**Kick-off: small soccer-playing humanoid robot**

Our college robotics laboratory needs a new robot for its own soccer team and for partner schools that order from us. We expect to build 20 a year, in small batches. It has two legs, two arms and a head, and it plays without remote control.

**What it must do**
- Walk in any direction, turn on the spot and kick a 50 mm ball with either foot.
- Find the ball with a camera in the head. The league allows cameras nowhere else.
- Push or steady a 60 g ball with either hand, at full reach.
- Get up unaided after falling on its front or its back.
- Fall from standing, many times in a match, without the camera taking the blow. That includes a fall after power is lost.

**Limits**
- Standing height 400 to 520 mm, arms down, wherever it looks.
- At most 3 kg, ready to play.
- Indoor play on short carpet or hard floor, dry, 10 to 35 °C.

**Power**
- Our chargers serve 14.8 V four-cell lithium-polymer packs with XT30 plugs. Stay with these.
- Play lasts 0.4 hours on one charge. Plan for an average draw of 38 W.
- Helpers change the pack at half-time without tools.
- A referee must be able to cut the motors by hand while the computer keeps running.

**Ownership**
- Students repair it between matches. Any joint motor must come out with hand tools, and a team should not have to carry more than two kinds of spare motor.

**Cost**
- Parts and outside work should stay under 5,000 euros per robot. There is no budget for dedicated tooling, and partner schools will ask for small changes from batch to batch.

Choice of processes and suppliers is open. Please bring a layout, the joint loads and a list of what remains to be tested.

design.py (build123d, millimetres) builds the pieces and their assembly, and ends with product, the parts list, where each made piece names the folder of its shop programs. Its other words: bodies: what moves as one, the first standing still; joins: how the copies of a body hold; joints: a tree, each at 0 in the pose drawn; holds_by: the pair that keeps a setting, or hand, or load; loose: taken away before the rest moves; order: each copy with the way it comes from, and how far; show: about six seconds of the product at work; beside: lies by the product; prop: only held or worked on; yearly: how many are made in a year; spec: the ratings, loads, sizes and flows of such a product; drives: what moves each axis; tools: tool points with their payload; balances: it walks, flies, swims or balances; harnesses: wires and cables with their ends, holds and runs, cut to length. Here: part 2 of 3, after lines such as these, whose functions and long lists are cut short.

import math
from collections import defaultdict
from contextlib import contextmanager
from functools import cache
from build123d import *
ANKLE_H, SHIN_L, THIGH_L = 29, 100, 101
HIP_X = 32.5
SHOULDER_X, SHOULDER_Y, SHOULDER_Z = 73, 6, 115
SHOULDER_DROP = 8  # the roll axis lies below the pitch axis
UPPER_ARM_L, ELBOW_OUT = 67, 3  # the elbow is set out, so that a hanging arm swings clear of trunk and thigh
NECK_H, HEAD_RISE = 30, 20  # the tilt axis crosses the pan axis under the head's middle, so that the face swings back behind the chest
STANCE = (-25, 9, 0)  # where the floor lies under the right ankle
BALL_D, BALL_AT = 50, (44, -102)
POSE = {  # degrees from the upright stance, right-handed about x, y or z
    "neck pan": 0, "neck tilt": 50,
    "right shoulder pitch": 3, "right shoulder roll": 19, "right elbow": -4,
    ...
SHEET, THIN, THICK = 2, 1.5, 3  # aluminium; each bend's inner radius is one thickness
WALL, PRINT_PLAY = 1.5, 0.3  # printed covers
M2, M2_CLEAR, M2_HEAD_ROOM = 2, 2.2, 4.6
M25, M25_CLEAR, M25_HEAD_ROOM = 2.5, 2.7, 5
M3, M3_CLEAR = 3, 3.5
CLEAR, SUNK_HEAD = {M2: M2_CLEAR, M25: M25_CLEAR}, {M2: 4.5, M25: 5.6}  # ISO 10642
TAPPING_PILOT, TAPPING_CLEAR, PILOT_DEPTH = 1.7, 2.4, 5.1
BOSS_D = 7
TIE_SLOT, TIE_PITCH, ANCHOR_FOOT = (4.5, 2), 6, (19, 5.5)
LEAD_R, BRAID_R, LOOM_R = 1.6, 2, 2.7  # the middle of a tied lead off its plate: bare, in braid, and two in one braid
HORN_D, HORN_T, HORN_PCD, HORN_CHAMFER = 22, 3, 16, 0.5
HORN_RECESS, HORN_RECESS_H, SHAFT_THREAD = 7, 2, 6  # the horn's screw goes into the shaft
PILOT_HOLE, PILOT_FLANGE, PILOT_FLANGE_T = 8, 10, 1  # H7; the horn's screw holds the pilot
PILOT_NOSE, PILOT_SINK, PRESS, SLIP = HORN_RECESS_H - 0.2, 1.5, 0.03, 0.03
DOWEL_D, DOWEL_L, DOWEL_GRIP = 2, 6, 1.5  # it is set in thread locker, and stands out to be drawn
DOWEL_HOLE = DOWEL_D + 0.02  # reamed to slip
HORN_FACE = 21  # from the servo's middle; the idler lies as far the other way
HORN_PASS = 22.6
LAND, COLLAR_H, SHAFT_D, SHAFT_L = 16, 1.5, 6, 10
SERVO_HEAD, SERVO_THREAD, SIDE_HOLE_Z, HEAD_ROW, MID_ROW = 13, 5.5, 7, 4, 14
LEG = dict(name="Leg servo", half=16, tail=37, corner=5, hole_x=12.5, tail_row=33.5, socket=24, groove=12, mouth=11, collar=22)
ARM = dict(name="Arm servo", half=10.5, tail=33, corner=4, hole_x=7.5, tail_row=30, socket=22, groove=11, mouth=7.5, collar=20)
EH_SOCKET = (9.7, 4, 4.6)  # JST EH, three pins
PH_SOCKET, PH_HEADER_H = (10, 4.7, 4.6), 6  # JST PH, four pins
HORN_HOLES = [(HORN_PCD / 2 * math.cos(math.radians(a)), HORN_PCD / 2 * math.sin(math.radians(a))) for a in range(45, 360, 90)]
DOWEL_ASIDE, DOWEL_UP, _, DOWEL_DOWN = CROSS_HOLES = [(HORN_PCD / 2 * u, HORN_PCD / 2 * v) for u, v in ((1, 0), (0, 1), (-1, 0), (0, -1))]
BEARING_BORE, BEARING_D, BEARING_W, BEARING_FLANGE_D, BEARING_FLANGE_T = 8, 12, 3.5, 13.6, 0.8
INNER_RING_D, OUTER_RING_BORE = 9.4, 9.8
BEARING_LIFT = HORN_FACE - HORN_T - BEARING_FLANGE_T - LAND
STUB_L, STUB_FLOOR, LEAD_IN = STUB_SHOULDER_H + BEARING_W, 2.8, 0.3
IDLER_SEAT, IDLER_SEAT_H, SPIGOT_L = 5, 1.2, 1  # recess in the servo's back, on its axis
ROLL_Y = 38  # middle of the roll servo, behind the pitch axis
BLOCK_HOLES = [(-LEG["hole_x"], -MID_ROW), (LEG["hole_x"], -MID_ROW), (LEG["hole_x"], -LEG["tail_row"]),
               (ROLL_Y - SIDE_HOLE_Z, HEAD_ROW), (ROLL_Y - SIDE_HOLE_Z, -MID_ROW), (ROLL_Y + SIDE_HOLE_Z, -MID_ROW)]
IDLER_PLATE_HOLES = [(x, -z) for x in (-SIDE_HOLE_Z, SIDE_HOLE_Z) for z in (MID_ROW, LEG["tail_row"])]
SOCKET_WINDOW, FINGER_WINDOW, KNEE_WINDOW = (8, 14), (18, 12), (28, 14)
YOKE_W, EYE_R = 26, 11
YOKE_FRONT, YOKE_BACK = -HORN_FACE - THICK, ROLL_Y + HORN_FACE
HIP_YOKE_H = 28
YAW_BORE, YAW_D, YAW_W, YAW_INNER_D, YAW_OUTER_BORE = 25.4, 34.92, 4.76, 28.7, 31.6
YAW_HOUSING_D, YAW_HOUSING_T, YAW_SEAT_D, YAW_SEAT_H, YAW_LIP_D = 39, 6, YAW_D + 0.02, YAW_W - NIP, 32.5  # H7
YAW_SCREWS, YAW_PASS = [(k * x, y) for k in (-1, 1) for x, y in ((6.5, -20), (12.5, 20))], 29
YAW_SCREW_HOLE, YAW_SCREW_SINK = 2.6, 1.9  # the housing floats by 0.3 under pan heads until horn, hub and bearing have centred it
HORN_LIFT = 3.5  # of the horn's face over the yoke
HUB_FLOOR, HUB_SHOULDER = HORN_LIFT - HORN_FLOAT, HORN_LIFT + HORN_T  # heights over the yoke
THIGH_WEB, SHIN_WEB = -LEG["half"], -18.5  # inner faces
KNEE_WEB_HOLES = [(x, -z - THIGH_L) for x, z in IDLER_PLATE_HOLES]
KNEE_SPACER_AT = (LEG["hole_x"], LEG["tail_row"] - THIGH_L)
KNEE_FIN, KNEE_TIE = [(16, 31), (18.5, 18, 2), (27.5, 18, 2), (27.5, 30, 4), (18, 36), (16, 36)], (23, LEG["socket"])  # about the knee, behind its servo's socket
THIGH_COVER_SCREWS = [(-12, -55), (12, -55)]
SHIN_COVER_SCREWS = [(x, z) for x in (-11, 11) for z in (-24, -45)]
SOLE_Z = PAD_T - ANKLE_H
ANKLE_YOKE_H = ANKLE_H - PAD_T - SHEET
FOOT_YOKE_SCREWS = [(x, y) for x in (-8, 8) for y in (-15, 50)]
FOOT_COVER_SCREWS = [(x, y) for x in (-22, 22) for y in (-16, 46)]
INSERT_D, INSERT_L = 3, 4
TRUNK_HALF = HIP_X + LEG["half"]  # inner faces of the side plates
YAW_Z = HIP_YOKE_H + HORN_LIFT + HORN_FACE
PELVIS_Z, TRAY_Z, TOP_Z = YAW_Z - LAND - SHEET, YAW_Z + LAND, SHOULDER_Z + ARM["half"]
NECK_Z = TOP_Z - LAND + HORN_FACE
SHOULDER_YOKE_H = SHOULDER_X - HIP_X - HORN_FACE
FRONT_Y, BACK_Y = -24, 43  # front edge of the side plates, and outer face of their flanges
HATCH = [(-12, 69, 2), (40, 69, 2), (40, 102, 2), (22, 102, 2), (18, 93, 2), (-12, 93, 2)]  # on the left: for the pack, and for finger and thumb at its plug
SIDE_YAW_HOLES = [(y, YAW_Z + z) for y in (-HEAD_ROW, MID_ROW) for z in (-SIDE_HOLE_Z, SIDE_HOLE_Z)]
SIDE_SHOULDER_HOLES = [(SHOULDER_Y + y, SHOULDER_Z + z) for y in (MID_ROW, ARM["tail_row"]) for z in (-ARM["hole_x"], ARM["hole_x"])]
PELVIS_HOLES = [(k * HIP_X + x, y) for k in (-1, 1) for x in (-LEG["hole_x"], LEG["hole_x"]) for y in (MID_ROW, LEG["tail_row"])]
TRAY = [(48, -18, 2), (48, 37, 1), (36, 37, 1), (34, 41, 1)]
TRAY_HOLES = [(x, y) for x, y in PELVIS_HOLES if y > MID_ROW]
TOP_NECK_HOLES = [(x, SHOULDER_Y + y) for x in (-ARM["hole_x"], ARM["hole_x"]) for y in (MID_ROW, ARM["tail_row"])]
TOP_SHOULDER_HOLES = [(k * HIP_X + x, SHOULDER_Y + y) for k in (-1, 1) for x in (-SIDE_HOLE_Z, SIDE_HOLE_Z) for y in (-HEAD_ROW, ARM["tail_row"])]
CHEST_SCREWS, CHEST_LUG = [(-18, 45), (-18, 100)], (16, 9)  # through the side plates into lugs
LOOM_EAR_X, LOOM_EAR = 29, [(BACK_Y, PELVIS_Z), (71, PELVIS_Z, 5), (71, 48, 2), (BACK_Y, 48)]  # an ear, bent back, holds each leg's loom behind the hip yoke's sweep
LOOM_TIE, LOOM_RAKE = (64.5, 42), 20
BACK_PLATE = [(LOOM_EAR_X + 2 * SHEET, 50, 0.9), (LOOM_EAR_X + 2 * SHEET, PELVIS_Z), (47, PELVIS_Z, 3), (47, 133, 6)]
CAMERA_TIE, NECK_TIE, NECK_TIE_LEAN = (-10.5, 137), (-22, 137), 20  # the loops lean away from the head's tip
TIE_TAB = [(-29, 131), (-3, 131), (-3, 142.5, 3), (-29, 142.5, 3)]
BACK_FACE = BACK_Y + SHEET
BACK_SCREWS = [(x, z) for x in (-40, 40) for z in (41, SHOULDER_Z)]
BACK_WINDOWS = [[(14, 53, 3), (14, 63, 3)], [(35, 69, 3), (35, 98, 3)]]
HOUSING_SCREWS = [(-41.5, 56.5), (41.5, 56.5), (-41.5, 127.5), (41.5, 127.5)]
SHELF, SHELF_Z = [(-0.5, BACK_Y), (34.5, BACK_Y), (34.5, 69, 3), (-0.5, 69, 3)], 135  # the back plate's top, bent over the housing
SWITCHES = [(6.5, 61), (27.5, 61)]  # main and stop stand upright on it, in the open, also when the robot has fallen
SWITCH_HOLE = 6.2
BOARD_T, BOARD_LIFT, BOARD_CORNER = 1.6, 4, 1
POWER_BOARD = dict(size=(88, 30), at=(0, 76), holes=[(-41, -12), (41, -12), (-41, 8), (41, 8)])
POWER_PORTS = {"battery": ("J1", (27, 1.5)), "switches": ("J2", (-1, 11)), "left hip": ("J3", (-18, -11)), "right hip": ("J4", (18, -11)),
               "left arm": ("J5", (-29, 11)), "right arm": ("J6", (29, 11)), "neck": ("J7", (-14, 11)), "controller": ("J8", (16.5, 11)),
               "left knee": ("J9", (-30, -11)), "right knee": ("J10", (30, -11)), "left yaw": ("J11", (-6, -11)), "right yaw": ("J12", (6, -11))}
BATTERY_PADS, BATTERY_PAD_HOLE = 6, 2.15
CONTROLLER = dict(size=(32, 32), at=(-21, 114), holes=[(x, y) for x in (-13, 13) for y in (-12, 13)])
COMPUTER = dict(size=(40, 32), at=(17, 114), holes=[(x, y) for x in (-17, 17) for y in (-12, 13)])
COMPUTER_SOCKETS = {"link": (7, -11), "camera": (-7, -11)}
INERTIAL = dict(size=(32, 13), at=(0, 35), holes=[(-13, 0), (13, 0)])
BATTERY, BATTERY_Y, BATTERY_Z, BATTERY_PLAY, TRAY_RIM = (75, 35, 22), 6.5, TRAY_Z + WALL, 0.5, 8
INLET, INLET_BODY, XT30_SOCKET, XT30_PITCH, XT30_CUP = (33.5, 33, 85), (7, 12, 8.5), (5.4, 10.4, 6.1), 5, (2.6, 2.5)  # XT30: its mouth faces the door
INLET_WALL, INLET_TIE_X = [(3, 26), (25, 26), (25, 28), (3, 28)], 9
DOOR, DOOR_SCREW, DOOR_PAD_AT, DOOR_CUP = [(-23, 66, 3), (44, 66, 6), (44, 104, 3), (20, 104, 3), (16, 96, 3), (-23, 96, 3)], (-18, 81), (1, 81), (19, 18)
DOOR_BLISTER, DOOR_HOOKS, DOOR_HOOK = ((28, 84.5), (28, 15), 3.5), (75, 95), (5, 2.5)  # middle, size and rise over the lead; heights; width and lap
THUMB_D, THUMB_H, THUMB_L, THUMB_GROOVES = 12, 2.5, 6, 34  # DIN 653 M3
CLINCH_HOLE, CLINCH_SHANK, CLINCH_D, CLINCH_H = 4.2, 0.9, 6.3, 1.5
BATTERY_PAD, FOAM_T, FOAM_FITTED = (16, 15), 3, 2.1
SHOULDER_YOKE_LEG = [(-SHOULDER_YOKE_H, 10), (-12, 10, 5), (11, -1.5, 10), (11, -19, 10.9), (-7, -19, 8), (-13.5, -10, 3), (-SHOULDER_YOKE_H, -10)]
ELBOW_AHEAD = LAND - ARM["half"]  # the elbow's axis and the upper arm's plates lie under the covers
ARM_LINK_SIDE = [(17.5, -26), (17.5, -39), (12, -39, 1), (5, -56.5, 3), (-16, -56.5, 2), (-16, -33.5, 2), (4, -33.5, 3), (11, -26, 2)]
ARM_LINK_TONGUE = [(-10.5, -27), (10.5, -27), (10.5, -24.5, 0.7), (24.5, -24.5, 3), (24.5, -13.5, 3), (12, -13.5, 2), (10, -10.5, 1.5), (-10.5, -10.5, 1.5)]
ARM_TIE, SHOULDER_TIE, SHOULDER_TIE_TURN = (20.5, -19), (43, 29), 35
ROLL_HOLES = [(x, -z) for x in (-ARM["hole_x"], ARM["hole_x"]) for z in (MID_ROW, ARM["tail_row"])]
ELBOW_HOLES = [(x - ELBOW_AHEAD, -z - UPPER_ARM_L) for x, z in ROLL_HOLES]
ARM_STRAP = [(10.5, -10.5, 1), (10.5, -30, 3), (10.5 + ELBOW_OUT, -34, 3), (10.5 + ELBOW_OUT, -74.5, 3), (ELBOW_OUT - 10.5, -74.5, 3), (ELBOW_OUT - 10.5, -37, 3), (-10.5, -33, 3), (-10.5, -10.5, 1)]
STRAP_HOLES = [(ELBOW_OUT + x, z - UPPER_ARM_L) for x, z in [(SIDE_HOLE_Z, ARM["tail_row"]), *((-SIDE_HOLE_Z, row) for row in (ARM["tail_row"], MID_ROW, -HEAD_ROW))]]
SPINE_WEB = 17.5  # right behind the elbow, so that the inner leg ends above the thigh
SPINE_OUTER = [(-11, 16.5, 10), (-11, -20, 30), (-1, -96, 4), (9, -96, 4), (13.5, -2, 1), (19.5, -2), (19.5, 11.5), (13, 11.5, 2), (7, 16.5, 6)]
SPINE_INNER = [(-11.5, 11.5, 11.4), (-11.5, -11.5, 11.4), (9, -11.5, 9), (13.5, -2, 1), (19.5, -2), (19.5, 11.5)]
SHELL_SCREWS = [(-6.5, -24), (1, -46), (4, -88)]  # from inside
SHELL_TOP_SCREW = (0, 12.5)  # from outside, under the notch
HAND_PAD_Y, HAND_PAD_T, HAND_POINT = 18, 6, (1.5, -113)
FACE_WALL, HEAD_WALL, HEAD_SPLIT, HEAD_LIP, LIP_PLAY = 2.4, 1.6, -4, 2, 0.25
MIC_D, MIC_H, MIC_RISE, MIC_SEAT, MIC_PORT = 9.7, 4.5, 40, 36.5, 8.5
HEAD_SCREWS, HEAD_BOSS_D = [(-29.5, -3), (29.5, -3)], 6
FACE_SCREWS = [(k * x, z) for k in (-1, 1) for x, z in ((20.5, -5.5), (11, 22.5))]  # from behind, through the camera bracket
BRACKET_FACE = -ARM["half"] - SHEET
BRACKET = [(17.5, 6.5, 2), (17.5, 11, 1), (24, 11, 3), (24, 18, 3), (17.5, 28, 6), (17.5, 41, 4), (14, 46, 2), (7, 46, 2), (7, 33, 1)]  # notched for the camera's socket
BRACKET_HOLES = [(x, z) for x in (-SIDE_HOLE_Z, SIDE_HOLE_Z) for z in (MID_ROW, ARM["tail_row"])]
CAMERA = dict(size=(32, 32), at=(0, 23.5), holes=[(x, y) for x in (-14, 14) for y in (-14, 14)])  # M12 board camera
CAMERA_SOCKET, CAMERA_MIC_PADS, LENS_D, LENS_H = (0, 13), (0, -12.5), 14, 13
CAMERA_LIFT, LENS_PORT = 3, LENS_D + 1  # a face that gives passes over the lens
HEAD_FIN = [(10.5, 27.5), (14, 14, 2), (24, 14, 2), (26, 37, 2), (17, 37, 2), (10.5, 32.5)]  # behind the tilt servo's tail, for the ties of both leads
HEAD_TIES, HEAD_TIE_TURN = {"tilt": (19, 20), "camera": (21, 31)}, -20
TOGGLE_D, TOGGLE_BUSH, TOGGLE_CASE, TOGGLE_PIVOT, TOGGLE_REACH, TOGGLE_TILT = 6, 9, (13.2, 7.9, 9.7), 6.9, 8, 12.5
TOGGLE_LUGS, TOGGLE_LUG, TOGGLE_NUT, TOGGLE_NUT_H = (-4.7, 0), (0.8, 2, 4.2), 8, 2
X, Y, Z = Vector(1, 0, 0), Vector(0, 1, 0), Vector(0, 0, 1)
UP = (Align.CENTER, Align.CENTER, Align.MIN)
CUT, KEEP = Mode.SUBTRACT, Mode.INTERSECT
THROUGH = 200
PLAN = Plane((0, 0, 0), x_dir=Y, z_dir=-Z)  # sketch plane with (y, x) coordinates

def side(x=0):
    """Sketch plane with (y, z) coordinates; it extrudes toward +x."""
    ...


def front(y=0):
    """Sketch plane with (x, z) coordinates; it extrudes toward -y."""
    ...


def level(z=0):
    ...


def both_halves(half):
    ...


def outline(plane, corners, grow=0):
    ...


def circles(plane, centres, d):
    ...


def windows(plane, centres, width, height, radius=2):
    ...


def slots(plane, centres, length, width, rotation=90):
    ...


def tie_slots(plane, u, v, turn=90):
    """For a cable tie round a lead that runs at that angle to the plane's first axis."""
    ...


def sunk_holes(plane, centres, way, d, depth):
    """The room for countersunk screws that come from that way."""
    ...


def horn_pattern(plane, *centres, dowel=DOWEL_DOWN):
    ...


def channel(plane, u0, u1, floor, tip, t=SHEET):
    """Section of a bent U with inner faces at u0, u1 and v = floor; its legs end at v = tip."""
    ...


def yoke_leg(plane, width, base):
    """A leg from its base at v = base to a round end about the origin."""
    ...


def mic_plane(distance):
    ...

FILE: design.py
def board_holes(board):
    return [(board["at"][0] + u, board["at"][1] + v) for u, v in board["holes"]]


def make_battery_tray():
    under, floor = level(TRAY_Z), level(BATTERY_Z)
    stop, mouth, half = -BATTERY[0] / 2, TRAY[0][0], BATTERY[1] / 2 + BATTERY_PLAY
    rim = [(mouth, half + 1), (mouth - 3, half), (stop, half), (stop, -half), (mouth - 3, -half), (mouth, -half - 1),
           (mouth, -half - SHEET), (stop - THICK, -half - SHEET, 2), (stop - THICK, half + SHEET, 2), (mouth, half + SHEET)]
    with BuildPart() as tray:
        extrude(outline(under, both_halves(TRAY)), WALL)
        extrude(outline(floor, [(x, BATTERY_Y + y, *r) for x, y, *r in rim]), TRAY_RIM)  # two guides with a lead-in, and the end stop
        extrude(circles(floor, board_holes(INERTIAL), BOSS_D), BOARD_LIFT)
        extrude(circles(floor.offset(BOARD_LIFT), board_holes(INERTIAL), INSERT_D), -BOARD_LIFT - WALL, mode=CUT)  # open below, so that the powder falls out
        extrude(circles(under, TRAY_HOLES, M2_CLEAR + PRINT_PLAY), WALL, mode=CUT)
        (x, y, z), (width, height, length) = INLET, INLET_BODY  # the socket drops in between two pairs of lips, beside a wall for its lead's tie
        middle, bed = [(x - length / 2, y)], level(z - height / 2)
        extrude(windows(floor, middle, length + 2 * WALL, width + 2 * SHEET, 0.5), z + height / 2 - BATTERY_Z)
        extrude(outline(floor, INLET_WALL), z + height / 2 - BATTERY_Z)
        extrude(windows(bed, middle, length + PRINT_PLAY, width + PRINT_PLAY, 0.1), height, mode=CUT)
        extrude(windows(bed, middle, length + 3 * WALL, XT30_SOCKET[0] + PRINT_PLAY, 0.1), height, mode=CUT)
        extrude(tie_slots(front(INLET_WALL[-1][1]), INLET_TIE_X, z, 0), SHEET, mode=CUT)
    return tray.part


def make_battery_door():
    """It hooks behind the hatch's rear rail, and a thumb screw holds its front."""
    outside, (middle, size, rise) = side(TRUNK_HALF + SHEET), DOOR_BLISTER
    depth = TRUNK_HALF + SHEET - BATTERY[0] / 2 - FOAM_FITTED
    x, y, (width, lap) = TRUNK_HALF - PRINT_PLAY, HATCH[1][0] - PRINT_PLAY, DOOR_HOOK
    hook = [(TRUNK_HALF + SHEET, y), (x, y), (x, y + lap - 1), (x - 0.6, y + lap), (x - SHEET, y + lap), (x - SHEET, y - THICK), (TRUNK_HALF + SHEET, y - THICK)]
    with BuildPart() as door:
        extrude(outline(outside, DOOR), SHEET)
        extrude(windows(outside, [DOOR_PAD_AT], *DOOR_CUP, 4), -depth)
        extrude(windows(outside.offset(SHEET), [DOOR_PAD_AT], *(s - 2 * WALL for s in DOOR_CUP), 4 - WALL), -depth, mode=CUT)
        extrude(slots(outside, [middle], *size, 0), SHEET + rise)  # its round end keeps out of the shoulder yoke's sweep, wherever the door sits in its play
        extrude(slots(outside, [middle], *(s - 2 * WALL for s in size), 0), SHEET + rise - WALL, mode=CUT)
        for z in DOOR_HOOKS:
            extrude(outline(level(z), hook), width / 2, both=True)
        extrude(circles(outside, [DOOR_SCREW], M3_CLEAR), SHEET, mode=CUT)
    return door.part


def make_battery_pad():
    """Drawn free; the door squeezes it by 30% against the pack."""
    with BuildPart() as pad:
        extrude(windows(level(), [(0, 0)], *BATTERY_PAD), FOAM_T)
    return pad.part


def back_flange(plane, u, way):
    """Section of a flange that is bent back off the plate, which lies on that side of its inner face at u."""
    root, outer = u + way * SHEET, u - way * SHEET
    bend = [(root + way, BACK_FACE), (u, BACK_FACE, SHEET), (u, THROUGH), (outer, THROUGH), (outer, BACK_Y, 2 * SHEET), (root + way, BACK_Y)]
    return outline(plane, [(y, v, *r) for v, y, *r in bend])


def make_back_plate():
    face = front(BACK_FACE)
    with BuildPart() as shelf:
        extrude(back_flange(side(), SHELF_Z, -1), THROUGH, both=True)
        extrude(outline(level(), SHELF), THROUGH, mode=KEEP)
        extrude(circles(level(), SWITCHES, SWITCH_HOLE), THROUGH, mode=CUT)
    with BuildPart() as ears:
        for k in (-1, 1):
            extrude(back_flange(PLAN, k * (LOOM_EAR_X + SHEET), k), -THROUGH)
        extrude(outline(side(), LOOM_EAR), THROUGH, both=True, mode=KEEP)
        extrude(tie_slots(side(), *LOOM_TIE, 90 + LOOM_RAKE), THROUGH, both=True, mode=CUT)
    with BuildPart() as plate:
        extrude(outline(face, both_halves(BACK_PLATE)), SHEET)
        extrude(outline(face, TIE_TAB), SHEET)
        add([shelf.part, ears.part])
        for place in (CAMERA_TIE, NECK_TIE):
            extrude(tie_slots(face, *place, 90 + NECK_TIE_LEAN), SHEET, mode=CUT)
        for window in BACK_WINDOWS:
            extrude(outline(face, both_halves(window)), SHEET, mode=CUT)
        extrude(windows(face, [CONTROLLER["at"], COMPUTER["at"]], 20, 18, 4), SHEET, mode=CUT)
        extrude(circles(face, BACK_SCREWS, M2_CLEAR), SHEET, mode=CUT)
        extrude(circles(face, HOUSING_SCREWS + board_holes(POWER_BOARD) + board_holes(CONTROLLER) + board_holes(COMPUTER), M2), SHEET, mode=CUT)
    return plate.part


# ---------------------------------------------------------------- Arm and neck frames

def make_shoulder_yoke():
    with BuildPart() as yoke:
        extrude(channel(PLAN, -HORN_FACE, HORN_FACE, SHEET - SHOULDER_YOKE_H, YOKE_W), YOKE_W, both=True)
        extrude(outline(front(), SHOULDER_YOKE_LEG), THROUGH, both=True, mode=KEEP)
        extrude(horn_pattern(front(), (0, -SHOULDER_DROP), dowel=DOWEL_UP), THROUGH, both=True, mode=CUT)
        extrude(horn_pattern(side(-SHOULDER_YOKE_H), (0, 0), dowel=DOWEL_ASIDE), SHEET, mode=CUT)
    return yoke.part


@cache
def make_left_upper_arm_link():
    with BuildPart() as link:
        extrude(channel(level(), ELBOW_OUT - LAND, ELBOW_OUT + LAND, LAND, -YOKE_W, THIN), -THROUGH)
        extrude(outline(side(), ARM_LINK_SIDE), THROUGH, both=True, mode=KEEP)
        extrude(outline(front(LAND), ARM_LINK_TONGUE), -THIN)
        extrude(circles(front(LAND), ROLL_HOLES, M2_CLEAR), -THIN, mode=CUT)
        extrude(tie_slots(front(LAND), *ARM_TIE, 0), -THIN, mode=CUT)
        extrude(circles(side(), ELBOW_HOLES, M2_CLEAR), THROUGH, both=True, mode=CUT)
    return link.part


def make_right_upper_arm_link():
    return mirror(make_left_upper_arm_link(), Plane.YZ)


def make_upper_arm_strap():
    seat = front(-LAND)
    with BuildPart() as strap:
        extrude(outline(seat, ARM_STRAP), THIN)
        extrude(circles(seat, [(0, 0)], HORN_PASS + 1), THIN, mode=CUT)
        extrude(slots(seat, [(0, -ARM["socket"]), (ELBOW_OUT, ARM["socket"] - UPPER_ARM_L)], *SOCKET_WINDOW[::-1]), THIN, mode=CUT)
        extrude(circles(seat, ROLL_HOLES + STRAP_HOLES, M2_CLEAR), THIN, mode=CUT)
    return strap.part


@cache
def make_left_forearm_spine():
    with BuildPart() as spine:
        extrude(outline(side(), SPINE_OUTER), THROUGH)
        extrude(outline(side(), SPINE_INNER), -THROUGH)
        extrude(channel(level(), -HORN_FACE, HORN_FACE, SPINE_WEB, -YOKE_W), THROUGH, both=True, mode=KEEP)
        extrude(horn_pattern(side(), (0, 0)), THROUGH, mode=CUT)
        extrude(circles(side(), [(0, 0)], PILOT_HOLE), -THROUGH, mode=CUT)
        add(sunk_holes(side(-HORN_FACE - SHEET), HORN_HOLES, -X, M2, SHEET), mode=CUT)  # flush toward the trunk
        extrude(circles(side(), [SHELL_TOP_SCREW], M2), THROUGH, mode=CUT)
        extrude(circles(side(), SHELL_SCREWS, TAPPING_CLEAR), THROUGH, mode=CUT)
    return spine.part


def make_right_forearm_spine():
    return mirror(make_left_forearm_spine(), Plane.YZ)


def make_neck_yoke():
    eye = side().shift_origin((0, 0, NECK_H))
    with BuildPart() as yoke:
        extrude(yoke_leg(eye, 2 * EYE_R, -NECK_H), THROUGH, both=True)
        extrude(channel(front(), -HORN_FACE, HORN_FACE, SHEET, THROUGH), THROUGH, both=True, mode=KEEP)
        extrude(horn_pattern(eye, (0, 0)), THROUGH, both=True, mode=CUT)
        extrude(horn_pattern(level(), (0, 0)), SHEET, mode=CUT)
    return yoke.part


def make_camera_bracket():
    seat = front(-ARM["half"])
    with BuildPart() as bracket:
        extrude(outline(seat, both_halves(BRACKET)), SHEET)
        extrude(circles(seat, BRACKET_HOLES, M2_CLEAR), SHEET, mode=CUT)
        extrude(circles(seat, [(x, HEAD_RISE + z) for x, z in FACE_SCREWS], TAPPING_CLEAR), SHEET, mode=CUT)
        extrude(circles(seat, board_holes(CAMERA), M2), SHEET, mode=CUT)
    return bracket.part


def tail_holes(size):
    return [(x, size["tail_row"]) for x in (-SIDE_HOLE_Z, SIDE_HOLE_Z)]


def tie_anchor(size, fin, ties, turn=0):
    """A fin beside the rear socket of a servo whose tail points up."""
    seat = front(size["half"])
    with BuildPart() as anchor:
        extrude(windows(seat, [(0, size["tail_row"])], *ANCHOR_FOOT), -WALL)
        extrude(outline(side(BRAID_R), fin), SHEET)
        for place in ties:
            extrude(tie_slots(side(BRAID_R), *place, turn), SHEET, mode=CUT)
        extrude(circles(seat, tail_holes(size), M2_CLEAR), -WALL, mode=CUT)
    return anchor.part


def make_lead_anchor():
    return tie_anchor(ARM, HEAD_FIN, HEAD_TIES.values(), HEAD_TIE_TURN)


def make_knee_anchor():
    return tie_anchor(LEG, KNEE_FIN, [KNEE_TIE])


# ---------------------------------------------------------------- Boards

def bare_board(board):
    with BuildPart() as laminate:
        extrude(windows(level(), [(0, 0)], *board["size"], BOARD_CORNER), BOARD_T)
        with Locations(*board["holes"]):
            Hole(M2_CLEAR / 2)
    return laminate.part


def make_power_board():
    with BuildPart() as board:
        add(bare_board(POWER_BOARD))
        with Locations(POWER_PORTS["battery"][1]), GridLocations(BATTERY_PADS, 0, 2, 1):
            Hole(BATTERY_PAD_HOLE / 2)
    return board.part


def make_controller_board():
    return bare_board(CONTROLLER)


def make_inertial_board():
    return bare_board(INERTIAL)


# ---------------------------------------------------------------- Bought units

def servo_threads(size):
    """Mouth, way in and diameter of each tapped hole in a servo's case."""
    rows = (-MID_ROW, -size["tail_row"])
    faces = [(Vector(j * size["hole_x"], y, k * LAND), Z * -k, M2) for j in (-1, 1) for k in (-1, 1) for y in rows]
    sides = [(Vector(j * size["half"], y, k * SIDE_HOLE_Z), X * -j, M2) for j in (-1, 1) for k in (-1, 1) for y in (HEAD_ROW, *rows)]
    return [*faces, *sides, (Z * (IDLER_SEAT_H - LAND), Z, M25)]


def servo_case(size):
    half, tail, corner = size["half"], size["tail"], size["corner"]
    plan = both_halves([(half, -tail, 1.5), (half, SERVO_HEAD - corner, 2), (half - corner, SERVO_HEAD, 2)])
    with BuildPart() as case:
        extrude(outline(level(), plan), LAND, both=True)
        for z in (-10, 10):  # seams of the gear cover and the back cover
            with BuildPart(mode=CUT):
                extrude(outline(level(z), plan, 1), 0.15, both=True)
                extrude(outline(level(z), plan, -0.3), 0.15, both=True, mode=CUT)
        extrude(circles(level(LAND), [(0, 0)], size["collar"]), COLLAR_H)
        extrude(circles(level(HORN_FACE - HORN_T), [(0, 0)], SHAFT_D + 0.06), -SHAFT_L, mode=CUT)
        extrude(circles(level(-LAND), [(0, 0)], IDLER_SEAT), IDLER_SEAT_H, mode=CUT)
        for k in (-1, 1):  # a bus socket, sunk in each side
            extrude(windows(side(k * size["mouth"]), [(-size["socket"], 0)], size["groove"], THROUGH), k * half, mode=CUT)
            extrude(windows(side(k * size["mouth"]), [(-size["socket"], 0)], *EH_SOCKET[:2], 0.1), -k * EH_SOCKET[2], mode=CUT)
        for d in (M2, M25):
            with Locations(*[Plane(mouth, z_dir=way) for mouth, way, thread in servo_threads(size) if thread == d]):
                Cylinder(d / 2, SERVO_THREAD, align=UP, mode=CUT)
    return case.part


def make_leg_servo_case():
    return servo_case(LEG)


def make_arm_servo_case():
    return servo_case(ARM)


def make_servo_output():
    """Output shaft with the horn on its spline."""
    with BuildPart() as output:
        extrude(circles(level(HORN_FACE), [(0, 0)], HORN_D), -HORN_T)
        chamfer(output.edges().sort_by(Axis.Z)[-1], HORN_CHAMFER)
        extrude(circles(level(HORN_FACE - HORN_T), [(0, 0)], SHAFT_D), -SHAFT_L)
        extrude(circles(level(HORN_FACE), HORN_HOLES, M2), -HORN_T, mode=CUT)
        extrude(circles(level(HORN_FACE), CROSS_HOLES, DOWEL_HOLE), -HORN_T, mode=CUT)
        extrude(circles(level(HORN_FACE), [(0, 0)], HORN_RECESS), -HORN_RECESS_H, mode=CUT)
        extrude(circles(level(HORN_FACE - HORN_RECESS_H), [(0, 0)], M25), -SHAFT_THREAD, mode=CUT)
    return output.part


def make_bearing_inner_ring():
    with BuildPart() as ring:
        Cylinder(INNER_RING_D / 2, BEARING_W, align=UP)
        Hole(BEARING_BORE / 2)
    return ring.part


def make_bearing_outer_ring():
    with BuildPart() as ring:
        Cylinder(BEARING_D / 2, BEARING_W, align=UP)
        Cylinder(BEARING_FLANGE_D / 2, BEARING_FLANGE_T, align=UP)
        Hole(OUTER_RING_BORE / 2)
    return ring.part


def ph_socket(plane, centres):
    with BuildPart() as socket:
        extrude(windows(plane, centres, PH_SOCKET[0] + 1.6, PH_SOCKET[1] + 1.2, 0.3), PH_HEADER_H)
        extrude(windows(plane.offset(PH_HEADER_H), centres, *PH_SOCKET[:2], 0.1), -PH_SOCKET[2], mode=CUT)
    return socket.part


def make_computer():
    with BuildPart() as computer:
        add(bare_board(COMPUTER))
        extrude(windows(level(BOARD_T), [(-5, 2.5)], 18, 18, 0.5), 3)  # processor and radio, under their shield
        extrude(windows(level(BOARD_T), [(12, 2)], 12, 9, 0.2), 1.2)  # flash memory
        add(ph_socket(level(BOARD_T), COMPUTER_SOCKETS.values()))
    return computer.part


def make_camera():
    with BuildPart() as camera:
        add(bare_board(CAMERA))
        extrude(windows(level(BOARD_T), [(0, 0)], LENS_D + 2, LENS_D + 2, 1), 4)
        extrude(circles(level(BOARD_T), [(0, 0)], LENS_D), LENS_H)
        extrude(circles(level(BOARD_T + LENS_H), [(0, 0)], LENS_D - 5), -1, mode=CUT)
        add(ph_socket(Plane((0, 0, 0), x_dir=-X, z_dir=-Z), [CAMERA_SOCKET]))
    return camera.part


def make_microphone():
    with BuildPart() as capsule:
        Cylinder(MIC_D / 2, MIC_H, align=UP)
    return capsule.part


def make_battery():
    with BuildPart() as pack:
        Box(*BATTERY, align=UP)
        fillet(pack.edges(), 2)
    return pack.part


def make_battery_socket():
    """Its mouth lies at x = 0, and its solder cups point toward -x."""
    with BuildPart() as socket:
        extrude(windows(side(), [(0, 0)], *INLET_BODY[:2], 0.5), -INLET_BODY[2])
        extrude(windows(side(), [(0, 0)], *XT30_SOCKET[:2], 0.1), -XT30_SOCKET[2], mode=CUT)
        extrude(circles(side(-INLET_BODY[2]), [(0, -XT30_PITCH / 2), (0, XT30_PITCH / 2)], XT30_CUP[0]), -XT30_CUP[1])
    return socket.part


def make_thumb_screw():
    with BuildPart() as screw:
        Cylinder(THUMB_D / 2, THUMB_H, align=UP)
        chamfer(screw.edges().filter_by(GeomType.CIRCLE), LEAD_IN)
        with PolarLocations(THUMB_D / 2, THUMB_GROOVES):
            Box(0.6, 0.6, THUMB_H, rotation=(0, 0, 45), align=UP, mode=CUT)
        extrude(circles(level(), [(0, 0)], M3), -THUMB_L)
        chamfer(screw.edges().sort_by(Axis.Z)[0], LEAD_IN)
    return screw.part


def make_clinch_nut():
    with BuildPart() as nut:
        Cylinder(CLINCH_D / 2, CLINCH_H, align=UP)
        extrude(circles(level(), [(0, 0)], CLINCH_HOLE), -CLINCH_SHANK)
        Hole(M3 / 2)
    return nut.part


def make_dowel():
    with BuildPart() as dowel:
        Cylinder(DOWEL_D / 2, DOWEL_L, align=UP)
        chamfer(dowel.edges().filter_by(GeomType.CIRCLE), 0.2)
    return dowel.part


def make_switch_body():
    with BuildPart() as body:
        with Locations((0, 0, -TOGGLE_CASE[2])):
            Box(*TOGGLE_CASE, align=UP)
        with Locations(*[(x, 0, -TOGGLE_CASE[2] - TOGGLE_LUG[2]) for x in TOGGLE_LUGS]):
            Box(*TOGGLE_LUG, align=UP)
        Cylinder(TOGGLE_D / 2, TOGGLE_BUSH, align=UP)
        with Locations((0, 0, TOGGLE_BUSH)):
            Hole(2.2, 4.5)
    return body.part


def make_switch_lever():
    with BuildPart() as lever:
        with Locations(Location((0, 0, TOGGLE_PIVOT), (0, -TOGGLE_TILT, 0))):
            Sphere(2.15)
            Cone(1, 1.5, TOGGLE_REACH, align=UP)
    return lever.part

def make_switch_nut():
    with BuildPart() as nut:
        with BuildSketch():
            RegularPolygon(TOGGLE_NUT / 2, 6, major_radius=False)
            Circle(TOGGLE_D / 2, mode=CUT)
        extrude(amount=TOGGLE_NUT_H)
    return nut.part


def make_ball():
    with BuildPart() as ball:
        Sphere(BALL_D / 2)
    return ball.part


def make_sleeve(d, bore, length):
    """A spacer or ring rises from z = 0; an insert, with a negative length, sinks below it."""
    with BuildPart() as sleeve:
        extrude(circles(level(), [(0, 0)], d), length)
        Hole(bore / 2)
    return sleeve.part


def make_pan_screw(length, d=M2, head_d=4, head_h=1.6, point=0.25):
    with BuildPart() as screw:
        revolve(outline(front(), [(0, -length), (max(d / 2 - point, 0.2), -length), (d / 2, point - length), (d / 2, 0), (head_d / 2, 0), (head_d / 2, head_h, 0.9), (0, head_h)]), Axis.Z)
        with Locations((0, 0, head_h)):
            Box(d, 0.5, head_h, mode=CUT)
            Box(0.5, d, head_h, mode=CUT)
    return screw.part


def make_socket_screw(profile, top, key):
    with BuildPart() as screw:
        revolve(outline(front(), profile), Axis.Z)
        with BuildSketch(level(top)):
            RegularPolygon(key / 2, 6, major_radius=False)
        extrude(amount=-0.6 * key, mode=CUT)
    return screw.part


def make_button_screw(length):
    return make_socket_screw([(0, -length), (M25 / 2, -length), (M25 / 2, 0), (2.35, 0), (2.35, 0.4, 0.4), (1.2, 1.4, 1), (0, 1.4)], 1.4, 1.5)


def make_countersunk_screw(length, d=M2, key=1.3):
    rim = SUNK_HEAD[d] / 2 - 0.01
    return make_socket_screw([(0, -length), (d / 2, -length), (d / 2, d / 2 - rim), (rim, 0), (0, 0)], 0, key)


# ---------------------------------------------------------------- Axes

SIDES = {"right": -1, "left": 1}


def outward(k, inner, outer):
    """The range of a roll axis on side k, from so far in to so far out."""
    return tuple(sorted((k * inner, -k * outer)))


# joint: the link that carries it, the link that it moves, its place on the first, its axis, its range from the upright stance.
# The controller keeps the limbs apart. Toe-out needs spread legs, and the two hips' toe-outs add up to 30 degrees at most: beyond that the other hip turns along.
# The knee passes 98 degrees only with hip or ankle bent, and the hip 109 only without roll.
# In the deepest squat the hands reach the floor with the weight behind the toes, so that the robot gets up from its front.
# A forward fall lands on the chest plate, which gives until it bears on the side plates' edges: when the gyros report it, the controller hollows the back
# by 5 degrees and throws the head back, and the face stays 12 clear. Without that, a level face touches 3 early and only turns the tilt servo back.
# In a backward fall the controller tucks the chin in, and the back plate lands.
AXES = {"neck pan": ("trunk", "neck", (0, SHOULDER_Y, NECK_Z), Z, (-90, 90)),
        "neck tilt": ("neck", "head", (0, 0, NECK_H), X, (-30, 60))}
for s, k in SIDES.items():
    AXES |= {f"{s} shoulder pitch": ("trunk", f"{s} shoulder", (k * SHOULDER_X, SHOULDER_Y, SHOULDER_Z), X, (-150, 150)),
             f"{s} shoulder roll": (f"{s} shoulder", f"{s} upper arm", (0, 0, -SHOULDER_DROP), Y, outward(k, 0, 100)),
             f"{s} elbow": (f"{s} upper arm", f"{s} forearm", (k * ELBOW_OUT, -ELBOW_AHEAD, -UPPER_ARM_L), X, (-120, 0)),
             f"{s} hip yaw": ("trunk", f"{s} hip yoke", (k * HIP_X, 0, 0), Z, (-45, 45)),
             f"{s} hip roll": (f"{s} hip yoke", f"{s} hip", (0, 0, 0), Y, outward(k, 15, 45)),
             f"{s} hip pitch": (f"{s} hip", f"{s} thigh", (0, 0, 0), X, (-112, 30)),
             f"{s} knee": (f"{s} thigh", f"{s} shin", (0, 0, -THIGH_L), X, (0, 133)),
             f"{s} ankle pitch": (f"{s} shin", f"{s} ankle", (0, 0, -SHIN_L), X, (-75, 60)),
             f"{s} ankle roll": (f"{s} ankle", f"{s} foot", (0, 0, 0), Y, (-30, 30))}


def link_frames(pose):
    """Where each link stands, with the right sole flat on the floor."""
    frames = {"trunk": Location()}
    for joint, (on, moves, at, axis, _) in AXES.items():
        frames[moves] = frames[on] * Location(at, tuple(axis), pose[joint])
    trunk = Pos(STANCE) * Pos(0, 0, ANKLE_H) * frames["right foot"].inverse()
    return {link: trunk * frame for link, frame in frames.items()}


FRAME = link_frames(POSE)


def spot(link, point):
    return list((FRAME[link] * Pos(Vector(point))).position)


def heading(link, way):
    return list(Vector(spot(link, way)) - FRAME[link].position)


# ---------------------------------------------------------------- Places and order of assembly

PLACES, BODIES, JOINS, SERVOS, STEPS = defaultdict(list), defaultdict(list, trunk=[]), [], {}, [[]]


def copy(piece, link, place=Location()):
    PLACES[piece].append(FRAME[link] * place)
    BODIES[link].append(name := f"{piece}-{len(PLACES[piece])}")
    return name


def step(names, link, way, travel=60):
    """The way is a direction, or a list of moves from the piece's place outward."""
    move = {"path": [heading(link, leg) for leg in way]} if isinstance(way, list) else {"from": heading(link, way), "travel": travel}
    STEPS[-1].append({"put": names, **(move if any("put" in earlier for earlier in STEPS[-1]) else {})})


def put(piece, link, way, place=Location(), travel=60):
    """One copy, which comes from that way."""
    step([name := copy(piece, link, place)], link, way, travel)
    return name


def fit(piece, link, plane, holes, way, path=None):
    """Screws, spacers or inserts on the holes of a sketch plane."""
    step(names := [copy(piece, link, Plane(plane.from_local_coords(h), z_dir=way).location) for h in holes], link, path or way, 14)
    return names


@contextmanager
def aside(name, link, way, travel=60):
    """What is put inside this block is built on the bench, and goes in as one."""
    STEPS.append([])
    yield
    steps = STEPS.pop()
    STEPS[-1].append({"group": name, "steps": steps})
    step(["@" + name], link, way, travel)


def across(joint, link):
    """The joint's other link, and the shift from this link's coordinates to that one's."""
    on, moves, at = AXES[joint][:3]
    return (moves, Pos(-Vector(at))) if link == on else (on, Pos(at))


def servo(size, joint, link, at, horn, tail, way):
    plane = Plane(at, x_dir=horn.cross(tail), z_dir=horn)
    other, shift = across(joint, link)
    parts = [copy(size["name"] + " case", link, plane.location), copy(size["name"] + " output", other, shift * plane.location)]
    SERVOS[joint] = dict(size=size, link=link, plane=plane, parts=parts)
    step(parts, link, way)


def idler(joint, link, at, way, plate=None):
    """Stub, bearing and wheel at that point, opposite the horn: on the servo's back, or in a plate."""
    seat, (other, shift) = Plane(at, z_dir=way), across(joint, link)
    if plate:
        JOINS.append([put("Roll stub", link, way, seat.location, 20), plate, "press"])
    else:
        put("Idler stub", link, way, seat.location, 20)
        fit("Button screw M2.5x8", link, seat.offset(STUB_FLOOR), [(0, 0)], way)
    with aside(joint + " idler", link, way, 20):
        wheel = put("Idler wheel", other, way, shift * seat.offset(HORN_FACE - LAND).location * Rot(180, 0, 0))
        inner = copy("Bearing inner ring", link, seat.offset(BEARING_LIFT).location)
        outer = copy("Bearing outer ring", other, shift * seat.offset(BEARING_LIFT).location)
        step([inner, outer], link, -way, 20)
    JOINS.append([outer, wheel, "press"])


def locate(frame, link, plane, at, way, dowel=DOWEL_DOWN):
    """Pilot and dowel slip through a link into its horn, and the horn's screw goes through the pilot."""
    sunk = lambda depth: Plane(plane.origin - way * depth, plane.x_dir, plane.z_dir)
    fit("Horn pilot", link, plane, [at], -way, [way * 14])
    JOINS.append([*fit("Dowel", link, sunk(DOWEL_L - DOWEL_GRIP), [(at[0] + dowel[0], at[1] + dowel[1])], way), frame, "glue"])
    fit("Button screw M2.5x8", link, sunk(PILOT_SINK - PILOT_FLANGE_T), [at], way)


def axle_screws(frame, link, k, at=(0, 0), dowel=DOWEL_DOWN, inner="Screw M2x5"):
    """Through both legs of a fork, into the horn of a lateral axis, on side k, and then into its idler."""
    locate(frame, link, side(k * (HORN_FACE + SHEET)), at, X * k, dowel)
    for j, screw in ((k, "Screw M2x5"), (-k, inner)):
        fit(screw, link, side(j * (HORN_FACE + SHEET)), [(at[0] + u, at[1] + v) for u, v in HORN_HOLES], X * j)


def roll_screws(frame, link, horn=YOKE_BACK, wheel=YOKE_FRONT, drop=0, t=SHEET, dowel=DOWEL_UP):
    k, holes = math.copysign(1, horn), [(u, v - drop) for u, v in HORN_HOLES]
    locate(frame, link, front(horn + k * t), (0, -drop), Y * k, dowel)
    fit(f"Screw M2x{t + HORN_T}", link, front(horn + k * t), holes, Y * k)
    fit(f"Screw M2x{t + HORN_T}", link, front(wheel - k * t), holes, Y * -k)


def mount(piece, board, link, seat, way, x_dir, lift=BOARD_LIFT, path=None):
    """A board on spacers over a plate; gives the board's own plane."""
    lifted = lambda height: Plane(seat.origin + way * height, seat.x_dir, seat.z_dir)
    plane = Plane(lifted(lift).from_local_coords(board["at"]), x_dir, way)
    fit(f"Spacer {lift}", link, seat, board_holes(board), way)
    put(piece, link, path or way, plane.location)
    fit(f"Screw M2x{2 * round((BOARD_T + lift + SHEET) / 2)}", link, lifted(lift + BOARD_T), board_holes(board), way)
    return plane


def block(link, k, down):
    """Two servos with crossing axes. Their tails point down at the hip (1) and up at the ankle (-1).
    The plates' screws are tightened in a V-block that holds the roll horn and its idler wheel, both 22 across, in line."""
    turn = Rot(0, 90 - 90 * down, 0)
    servo(LEG, link + " pitch", link, (0, 0, 0), X * k, Z * -down, Z)
    for j in (-1, 1):
        put("Hip plate" if (j, down) == (k, 1) else "Block plate", link, X * j, Pos(j * (LAND + SHEET / 2), 0, 0) * turn * Pos(-SHEET / 2, 0, 0))
        fit("Screw M2x6", link, side(j * (LAND + SHEET)), [(y, z * down) for y, z in BLOCK_HOLES[:3]], X * j)
    servo(LEG, link + " roll", link, (0, ROLL_Y, 0), Y, Z * -down, Y)
    for j in (-1, 1):
        fit("Screw M2x6", link, side(j * (LAND + SHEET)), [(y, z * down) for y, z in BLOCK_HOLES[3:]], X * j)
    plate = put("Idler plate", link, -Y, turn)
    fit("Screw M2x8", link, front(-LEG["half"] - THICK), [(x, z * down) for x, z in IDLER_PLATE_HOLES], -Y)
    idler(link + " roll", link, (0, -LEG["half"] - THICK, 0), -Y, plate)
    idler(link + " pitch", link, (-k * LAND, 0, 0), X * -k)


def build_leg(s, k):
    yoke, hip, thigh, shin, ankle, foot = (f"{s} {link}" for link in ("hip yoke", "hip", "thigh", "shin", "ankle", "foot"))
    fit("Button screw M2.5x5", yoke, level(HIP_YOKE_H + HORN_LIFT + HORN_RECESS_H), [(0, 0)], -Z)
    horn = SERVOS[f"{hip} yaw"]["parts"][1]  # its pins are set flush with its back in retaining compound, which cures before the hub goes on
    JOINS.extend([pin, horn, "glue"] for pin in fit("Dowel", yoke, level(HIP_YOKE_H + HUB_SHOULDER), CROSS_HOLES, -Z))
    put("Hip hub", yoke, -Z, Pos(0, 0, HIP_YOKE_H))
    step([copy("Yaw bearing inner ring", yoke, Pos(0, 0, PELVIS_Z - YAW_W)), copy("Yaw bearing outer ring", "trunk", Pos(k * HIP_X, 0, PELVIS_Z - YAW_W))], yoke, -Z)
    put("Yaw housing", "trunk", -Z, Pos(k * HIP_X, 0, PELVIS_Z - YAW_HOUSING_T))
    fit("Screw M2x6", "trunk", level(PELVIS_Z - YAW_HOUSING_T + YAW_SCREW_SINK), [(k * HIP_X + x, y) for x, y in YAW_SCREWS], -Z)  # crosswise, while the hub is turned
    put("Thrust ring", yoke, -Z, Pos(0, 0, HIP_YOKE_H))
    hip_yoke = put("Hip yoke", yoke, -Z)
    fit("Countersunk screw M2.5x6", yoke, level(HIP_YOKE_H - THICK), HORN_HOLES, -Z)
    with aside(f"{s} leg", yoke, -Z):
        block(hip, k, 1)
        with aside(thigh, thigh, -Y):
            servo(LEG, f"{s} knee", thigh, (0, 0, -THIGH_L), X * k, Z, Y)
            idler(f"{s} knee", thigh, (-k * LAND, 0, -THIGH_L), X * -k)
            thigh_frame = put("Thigh frame", thigh, -Y)
            fit("Screw M2x6", thigh, front(THIGH_WEB - SHEET), KNEE_WEB_HOLES, -Y)
            for j in (-1, 1):
                put("Spacer 5", thigh, Y, Plane((j * LAND, *KNEE_SPACER_AT), z_dir=X * j).location, 20)
                fit("Screw M2x12", thigh, side(j * (HORN_FACE + SHEET)), [KNEE_SPACER_AT], X * j)
            put("Knee anchor", thigh, Y, Pos(0, 0, -THIGH_L))
            fit("Screw M2x6", thigh, front(LEG["half"] + WALL), [(x, z - THIGH_L) for x, z in tail_holes(LEG)], Y)
        axle_screws(thigh_frame, thigh, k)
        shin_frame = put("Shin frame", shin, -Z)
        axle_screws(shin_frame, shin, k)
        with aside(ankle, shin, -Z, 80):
            block(ankle, k, -1)
        axle_screws(shin_frame, shin, k, (0, -SHIN_L), DOWEL_UP)
        with aside(foot, foot, -Z):
            cover = put("Foot cover", foot, Z)
            JOINS.extend([insert, cover, "press"] for insert in fit("Insert", foot, level(SOLE_Z + SHEET), FOOT_COVER_SCREWS, -Z))  # knurled and set hot
            sole = put("Sole plate", foot, -Z)
            fit("Countersunk screw", foot, level(SOLE_Z), FOOT_COVER_SCREWS, -Z)
            ankle_yoke = put("Ankle yoke", foot, Z)
            fit("Screw M2x4", foot, level(SHEET - ANKLE_YOKE_H), FOOT_YOKE_SCREWS, Z)
            JOINS.append([put("Sole pad", foot, -Z), sole, "glue"])
        roll_screws(ankle_yoke, foot, dowel=DOWEL_DOWN)
    roll_screws(hip_yoke, yoke, t=THICK)


def build_arm(s, k):
    shoulder, arm, forearm, hand = f"{s} shoulder", f"{s} upper arm", f"{s} forearm", s.capitalize()
    elbow = Vector(AXES[f"{s} elbow"][2])
    yoke = put("Shoulder yoke", shoulder, X * k, Rot(0, 0, 90 - 90 * k))
    locate(yoke, shoulder, side(k * (SHEET - SHOULDER_YOKE_H)), (0, 0), X * k, (k * DOWEL_ASIDE[0], 0))
    fit("Screw M2x5", shoulder, side(k * (SHEET - SHOULDER_YOKE_H)), HORN_HOLES, X * k)
    with aside(f"{s} arm", shoulder, X * k):
        servo(ARM, f"{s} shoulder roll", arm, (0, 0, 0), -Y, -Z, Z)
        put(f"{hand} upper arm link", arm, Y)
        fit("Screw M2x6", arm, front(LAND + THIN), ROLL_HOLES, Y)
        servo(ARM, f"{s} elbow", arm, elbow, X * k, Z, -Z)
        for j in (-1, 1):
            fit("Screw M2x6", arm, side(k * ELBOW_OUT + j * (LAND + THIN)), ELBOW_HOLES, X * j)
        strap = put("Upper arm strap", arm, -Y, Pos(0, -LAND - THIN / 2, 0) * Rot(0, 0, 90 - 90 * k) * Pos(0, LAND + THIN / 2, 0))
        fit("Screw M2x6", arm, front(-LAND - THIN), ROLL_HOLES + [(k * x, z) for x, z in STRAP_HOLES], -Y)
        idler(f"{s} shoulder roll", arm, (0, LAND, 0), Y)
        idler(f"{s} elbow", arm, elbow - X * k * LAND, X * -k)
        JOINS.append([put(f"{hand} elbow cover", arm, -Y, Pos(elbow)), strap, "glue"])
        spine = put(f"{hand} forearm spine", forearm, -Z)
        axle_screws(spine, forearm, k, inner="Countersunk screw M2x5")
        shell = put(f"{hand} forearm shell", forearm, [X * k * 12, -Z * 160])
        fit("Tapping screw", forearm, side(k * HORN_FACE), SHELL_SCREWS, X * -k, [X * -k * 60])
        fit("Screw M2x5", forearm, side(k * (HORN_FACE + SHEET + THICK)), [SHELL_TOP_SCREW], X * k)
        pad = Plane((0, HAND_PAD_Y - HAND_PAD_T * (k < 0), 0), x_dir=X * k, z_dir=Y * -k)
        JOINS.append([put("Hand pad", forearm, X * -k, pad.location, 40), shell, "glue"])
    roll_screws(yoke, shoulder, -HORN_FACE, HORN_FACE, SHOULDER_DROP)


def build_trunk():
    put("Pelvis plate", "trunk", Z)
    for s, k in SIDES.items():
        servo(LEG, f"{s} hip yaw", "trunk", (k * HIP_X, 0, YAW_Z), -Z, Y, Z)
    fit("Countersunk screw", "trunk", level(PELVIS_Z), PELVIS_HOLES, -Z)
    tray = put("Battery tray", "trunk", Z)
    fit("Screw M2x6", "trunk", level(BATTERY_Z), TRAY_HOLES, Z)
    bosses = level(BATTERY_Z + BOARD_LIFT)
    JOINS.extend([insert, tray, "press"] for insert in fit("Insert", "trunk", bosses, board_holes(INERTIAL), Z))  # knurled and set hot
    put("Inertial board", "trunk", Z, bosses.location * Pos(INERTIAL["at"]))
    fit("Screw M2x5", "trunk", bosses.offset(BOARD_T), board_holes(INERTIAL), Z)
    JOINS.append([put("Battery socket", "trunk", Z, Pos(INLET)), tray, "glue"])
    for s, k in SIDES.items():
        with aside(f"{s} side", "trunk", X * k):
            plate = put(f"{s.capitalize()} side plate", "trunk", Z)
            if s == "left":
                JOINS.append([*fit("Clinch nut", "trunk", side(TRUNK_HALF), [DOOR_SCREW], -X), plate, "press"])
            servo(ARM, f"{s} shoulder pitch", "trunk", (k * HIP_X, SHOULDER_Y, SHOULDER_Z), X * k, Y, X * -k)
            fit("Screw M2x6", "trunk", side(k * (TRUNK_HALF + SHEET)), SIDE_SHOULDER_HOLES, X * k)
        fit("Screw M2x6", "trunk", side(k * (TRUNK_HALF + SHEET)), SIDE_YAW_HOLES, X * k)
    with aside("shoulders", "trunk", Z):
        put("Shoulder plate", "trunk", Z)
        servo(ARM, "neck pan", "trunk", (0, SHOULDER_Y, TOP_Z - LAND), Z, Y, -Z)
        fit("Screw M2x6", "trunk", level(TOP_Z + SHEET), TOP_NECK_HOLES, Z)
    fit("Screw M2x6", "trunk", level(TOP_Z + SHEET), TOP_SHOULDER_HOLES, Z)
    with aside("back", "trunk", Y):
        put("Back plate", "trunk", Y)
        lever = Z.rotate(Axis.X, -TOGGLE_TILT)
        for name, (x, y) in zip(TOGGLES, SWITCHES):
            FRAME[name], place = FRAME["trunk"], Plane((x, y, SHELF_Z), x_dir=-Y, z_dir=Z).location
            step([copy("Switch body", "trunk", place), copy("Switch lever", name, place)], "trunk", [-Z * TOGGLE_BUSH, -lever * 14, Y * 30])
        fit("Switch nut", "trunk", level(SHELF_Z + SHEET), SWITCHES, Z, [Z * (TOGGLE_BUSH - SHEET), lever * 20])
        mount("Power board", POWER_BOARD, "trunk", front(BACK_FACE), Y, -X)
    fit("Screw M2x4", "trunk", front(BACK_FACE), BACK_SCREWS, Y)
    mount("Controller board", CONTROLLER, "trunk", front(BACK_FACE), Y, -X)
    computer = mount("Computer", COMPUTER, "trunk", front(BACK_FACE), Y, -X, path=[Y * 0.4, X * 60])
    put("Battery", "trunk", X, Pos(0, BATTERY_Y, BATTERY_Z), 100)  # it is changed without tools, with the left arm raised
    with aside("battery door", "trunk", [-Y * DOOR_HOOK[1], X * 40]):
        door = put("Battery door", "trunk", X)
        pad = side(BATTERY[0] / 2 + FOAM_FITTED - FOAM_T).location * Pos(DOOR_PAD_AT)
        JOINS.append([put("Battery pad", "trunk", -X, pad), door, "glue"])
    fit("Thumb screw", "trunk", side(TRUNK_HALF + 2 * SHEET), [DOOR_SCREW], X)
    put("Chest plate", "trunk", -Y)
    for k in (-1, 1):
        fit("Tapping screw", "trunk", side(k * (TRUNK_HALF + SHEET)), CHEST_SCREWS, X * k)
    return computer


def build_head():
    yoke = put("Neck yoke", "neck", Z)
    locate(yoke, "neck", level(SHEET), (0, 0), Z)
    fit("Screw M2x5", "neck", level(SHEET), HORN_HOLES, Z)
    with aside("head", "neck", Z):
        servo(ARM, "neck tilt", "head", (0, 0, 0), X, Z, Z)
        idler("neck tilt", "head", (-LAND, 0, 0), -X)
        put("Camera bracket", "head", -Y)
        fit("Screw M2x6", "head", front(BRACKET_FACE), BRACKET_HOLES, -Y)
        put("Lead anchor", "head", Y)
        fit("Screw M2x6", "head", front(ARM["half"] + WALL), tail_holes(ARM), Y)
        camera = mount("Camera", CAMERA, "head", front(BRACKET_FACE), -Y, X, CAMERA_LIFT)
    axle_screws(yoke, "neck", 1, (0, NECK_H))
    with aside("face", "head", [-Y * 8 + Z * 2, -Y * 70 + Z * 20]):
        face = put("Head front", "head", Y, HEAD_MIDDLE)
        JOINS.append([put("Visor", "head", Y, HEAD_MIDDLE), face, "glue"])
        JOINS.append([put("Microphone", "head", -mic_plane(0).z_dir, HEAD_MIDDLE * mic_plane(MIC_SEAT - MIC_H).location, 40), face, "glue"])
    fit("Tapping screw", "head", front(-ARM["half"]), [(x, HEAD_RISE + z) for x, z in FACE_SCREWS], Y)
    return camera


def close_covers():
    """These go on once the leads are plugged and tied."""
    for s in SIDES:
        put("Thigh cover", f"{s} thigh", -Y)
        fit("Screw M2x6", f"{s} thigh", front(THIGH_WEB - SHEET - 4), THIGH_COVER_SCREWS, -Y)
        put("Shin cover", f"{s} shin", [-Y * 8, -Y * 70 + Z * 35])
        fit("Tapping screw", f"{s} shin", front(SHIN_WEB), SHIN_COVER_SCREWS, Y)
    put("Head back", "head", Y, HEAD_MIDDLE, 70)
    fit("Tapping screw", "head", front(HEAD_SPLIT + SHEET), [(x, HEAD_RISE + z) for x, z in HEAD_SCREWS], Y)
    put("Back housing", "trunk", Y)
    fit("Screw M2x5", "trunk", front(BACK_FACE + THICK), HOUSING_SCREWS, Y)


TOGGLES = ("main switch", "servo stop switch")
HEAD_MIDDLE = Pos(0, 0, HEAD_RISE)
COMPUTER_PLANE = build_trunk()
for s, k in SIDES.items():
    build_leg(s, k)
for s, k in SIDES.items():
    build_arm(s, k)
CAMERA_PLANE = build_head()
WIRED_AFTER = STEPS[0][-1]["put"][-1]
close_covers()
FRAME["ball"] = Pos(*BALL_AT, BALL_D / 2)
put("Ball", "ball", Z)


# ---------------------------------------------------------------- Wiring
# Rails
#   VBAT    battery pack, 14.8 V (16.8 when full), 2.6 A when walking and 9.4 A with every servo at its rated torque; silicone AWG16 (21 A), XT30 (15 A)
#   VSERVO  behind a 15 A fuse and two transistors: the main switch opens the first, the servo stop switch or the controller the second.
#           It feeds seven chains of silicone AWG24 and JST EH plugs (3 A), whose fuses add up to 14.25 A:
#           hip and knee chains: three servos of 0.65 A rated and 1.95 A at stall. The 3 A fuse runs at 65% at rated torque,
#           carries one servo at stall beside two at rated torque, passes a kick's peak and is sure to open at 4.05 A
#           arm and neck chains: up to three servos of 0.15 A rated and 0.45 A at stall; the resettable 33 V fuse holds 0.75 A (0.6 at 50 C) and trips at 1.5
#           The 15 A and 3 A fuses are 32 V Mini blades in holders. They share one curve: a stalled chain loads its fuse to 195%, and all twenty servos at stall the main to 180%
#   VLOGIC  from VBAT through a 1 A fuse and a transistor of its own on the main switch, so that the computer outlives any servo fuse; 0.4 A
#   +5V     converter on VLOGIC, 1 A: controller, computer and camera
#   +3V3    regulator on the controller board, 0.25 A: microcontroller, bus driver and inertial board
# Each servo holds its motor's bridge and its potentiometer, and has no brake. It reports load and temperature on the bus,
# and drops its own torque on a lasting stall. Its lead brings GND, VSERVO and the bus:
#   yaw port - hip yaw, and hip port - hip roll - hip pitch, on one fuse;  knee port - knee - ankle pitch - ankle roll
#   arm port - shoulder pitch - shoulder roll - elbow;  neck port - pan - tilt
# Inputs: both switches - switch lead - power board;  gyros - inertial lead - controller (I2C);
#   microphone - camera - camera lead - computer (USB);  computer - computer lead - controller (serial)

HARNESSES, BRAID = [], {"cover": "braid"}
LOWER_PASS, UPPER_PASS = 57, 95  # heights at which leads cross the back plate
LEG_AMPS, ARM_AMPS, RAIL_AMPS = 0.65, 0.15, 9.4  # at rated torque: one servo, and the whole robot


def end(on, link, by, at, out, row, **more):
    return {"on": on, "by": by, "at": spot(link, at), "out": heading(link, out), "row": heading(link, row), **more}


def socket(joint, way, buried=False):
    """The bus socket of a joint's servo that faces that way. A buried one is plugged as soon as the servo is in."""
    size, link, plane, (case, _) = SERVOS[joint].values()
    return end(case, link, "JST EH 3", plane.origin - plane.y_dir * size["socket"] + way * size["mouth"], way, plane.y_dir,
               keyed="all bus sockets are alike and in parallel", **({"after": case} if buried else {}))


def port(board, place, **more):
    return {"board": f"{board} board-1", "ref": place[0], **more}


def chain_port(name):
    return port("Power", POWER_PORTS[name], keyed="all bus ports are alike; each servo has its address")


def unit_socket(on, link, plane, at, rise, **more):
    return end(on, link, "JST PH 4", plane.from_local_coords((*at, rise)), plane.z_dir * math.copysign(1, rise), plane.x_dir, **more)


def tie(piece, link, at, along):
    """A cable tie through two slots of a plate."""
    return {"tie": next(name for name in BODIES[link] if name.startswith(piece)), "at": spot(link, at), "along": heading(link, along)}


def led(link, *points):
    return [spot(link, point) for point in points]


def over_edge(name, z):
    """From a port of the power board round its edge, and forward through the back plate at height z."""
    u, v = POWER_PORTS[name][1]
    return led("trunk", (-u, 62, (POWER_BOARD["at"][1] + v + z) / 2), (-u, 56, z), (-u, BACK_Y, z))


def pin_to_pin(wires, first="a", last="b"):
    return [[net, f"{first}.{pin}", f"{last}.{pin}", kind, amps] for pin, (net, kind, amps) in enumerate(wires, 1)]


def lead(name, first, way, last, wires, after=WIRED_AFTER, loop={}, **run):
    """A harness without branches. Its way lists free lengths, points and ties; loop holds for the stretch between two ties; its wires are (net, kind, amps)."""
    holds, runs = {}, [["a"]]
    for item in [*way, "b"]:
        if isinstance(item, dict):
            holds[hold := f"tie{len(holds) + 1}"] = item
            runs[-1].append(hold)
            runs.append([hold])
        else:
            runs[-1].append(item)
    HARNESSES.append({"name": name, "after": after, "ends": {"a": first, "b": last}, "holds": holds, "wires": pin_to_pin(wires),
                      "runs": [{"via": via, **(loop if via[0] in holds and via[-1] in holds else run)} for via in runs]})


def bus(chain, amps, awg=24):
    kind = f"AWG{awg} silicone black"
    return [("GND", kind, round(amps, 2)), (chain.upper().replace(" ", "_"), kind, round(amps, 2)), ("BUS", "AWG26 silicone black", 0.01)]


def servo_lead(joint, chain, amps, first, way, facing, buried=False, **more):
    lead(f"{joint.capitalize()} lead", first, way, socket(joint, facing, buried), bus(chain, amps), **more)


def signal(net, colour, amps=0.01):
    return net, f"AWG28 silicone {colour}", amps


def logic_supply(amps):
    return [("+5V", "AWG26 silicone red", amps), ("GND", "AWG26 silicone black", amps)]
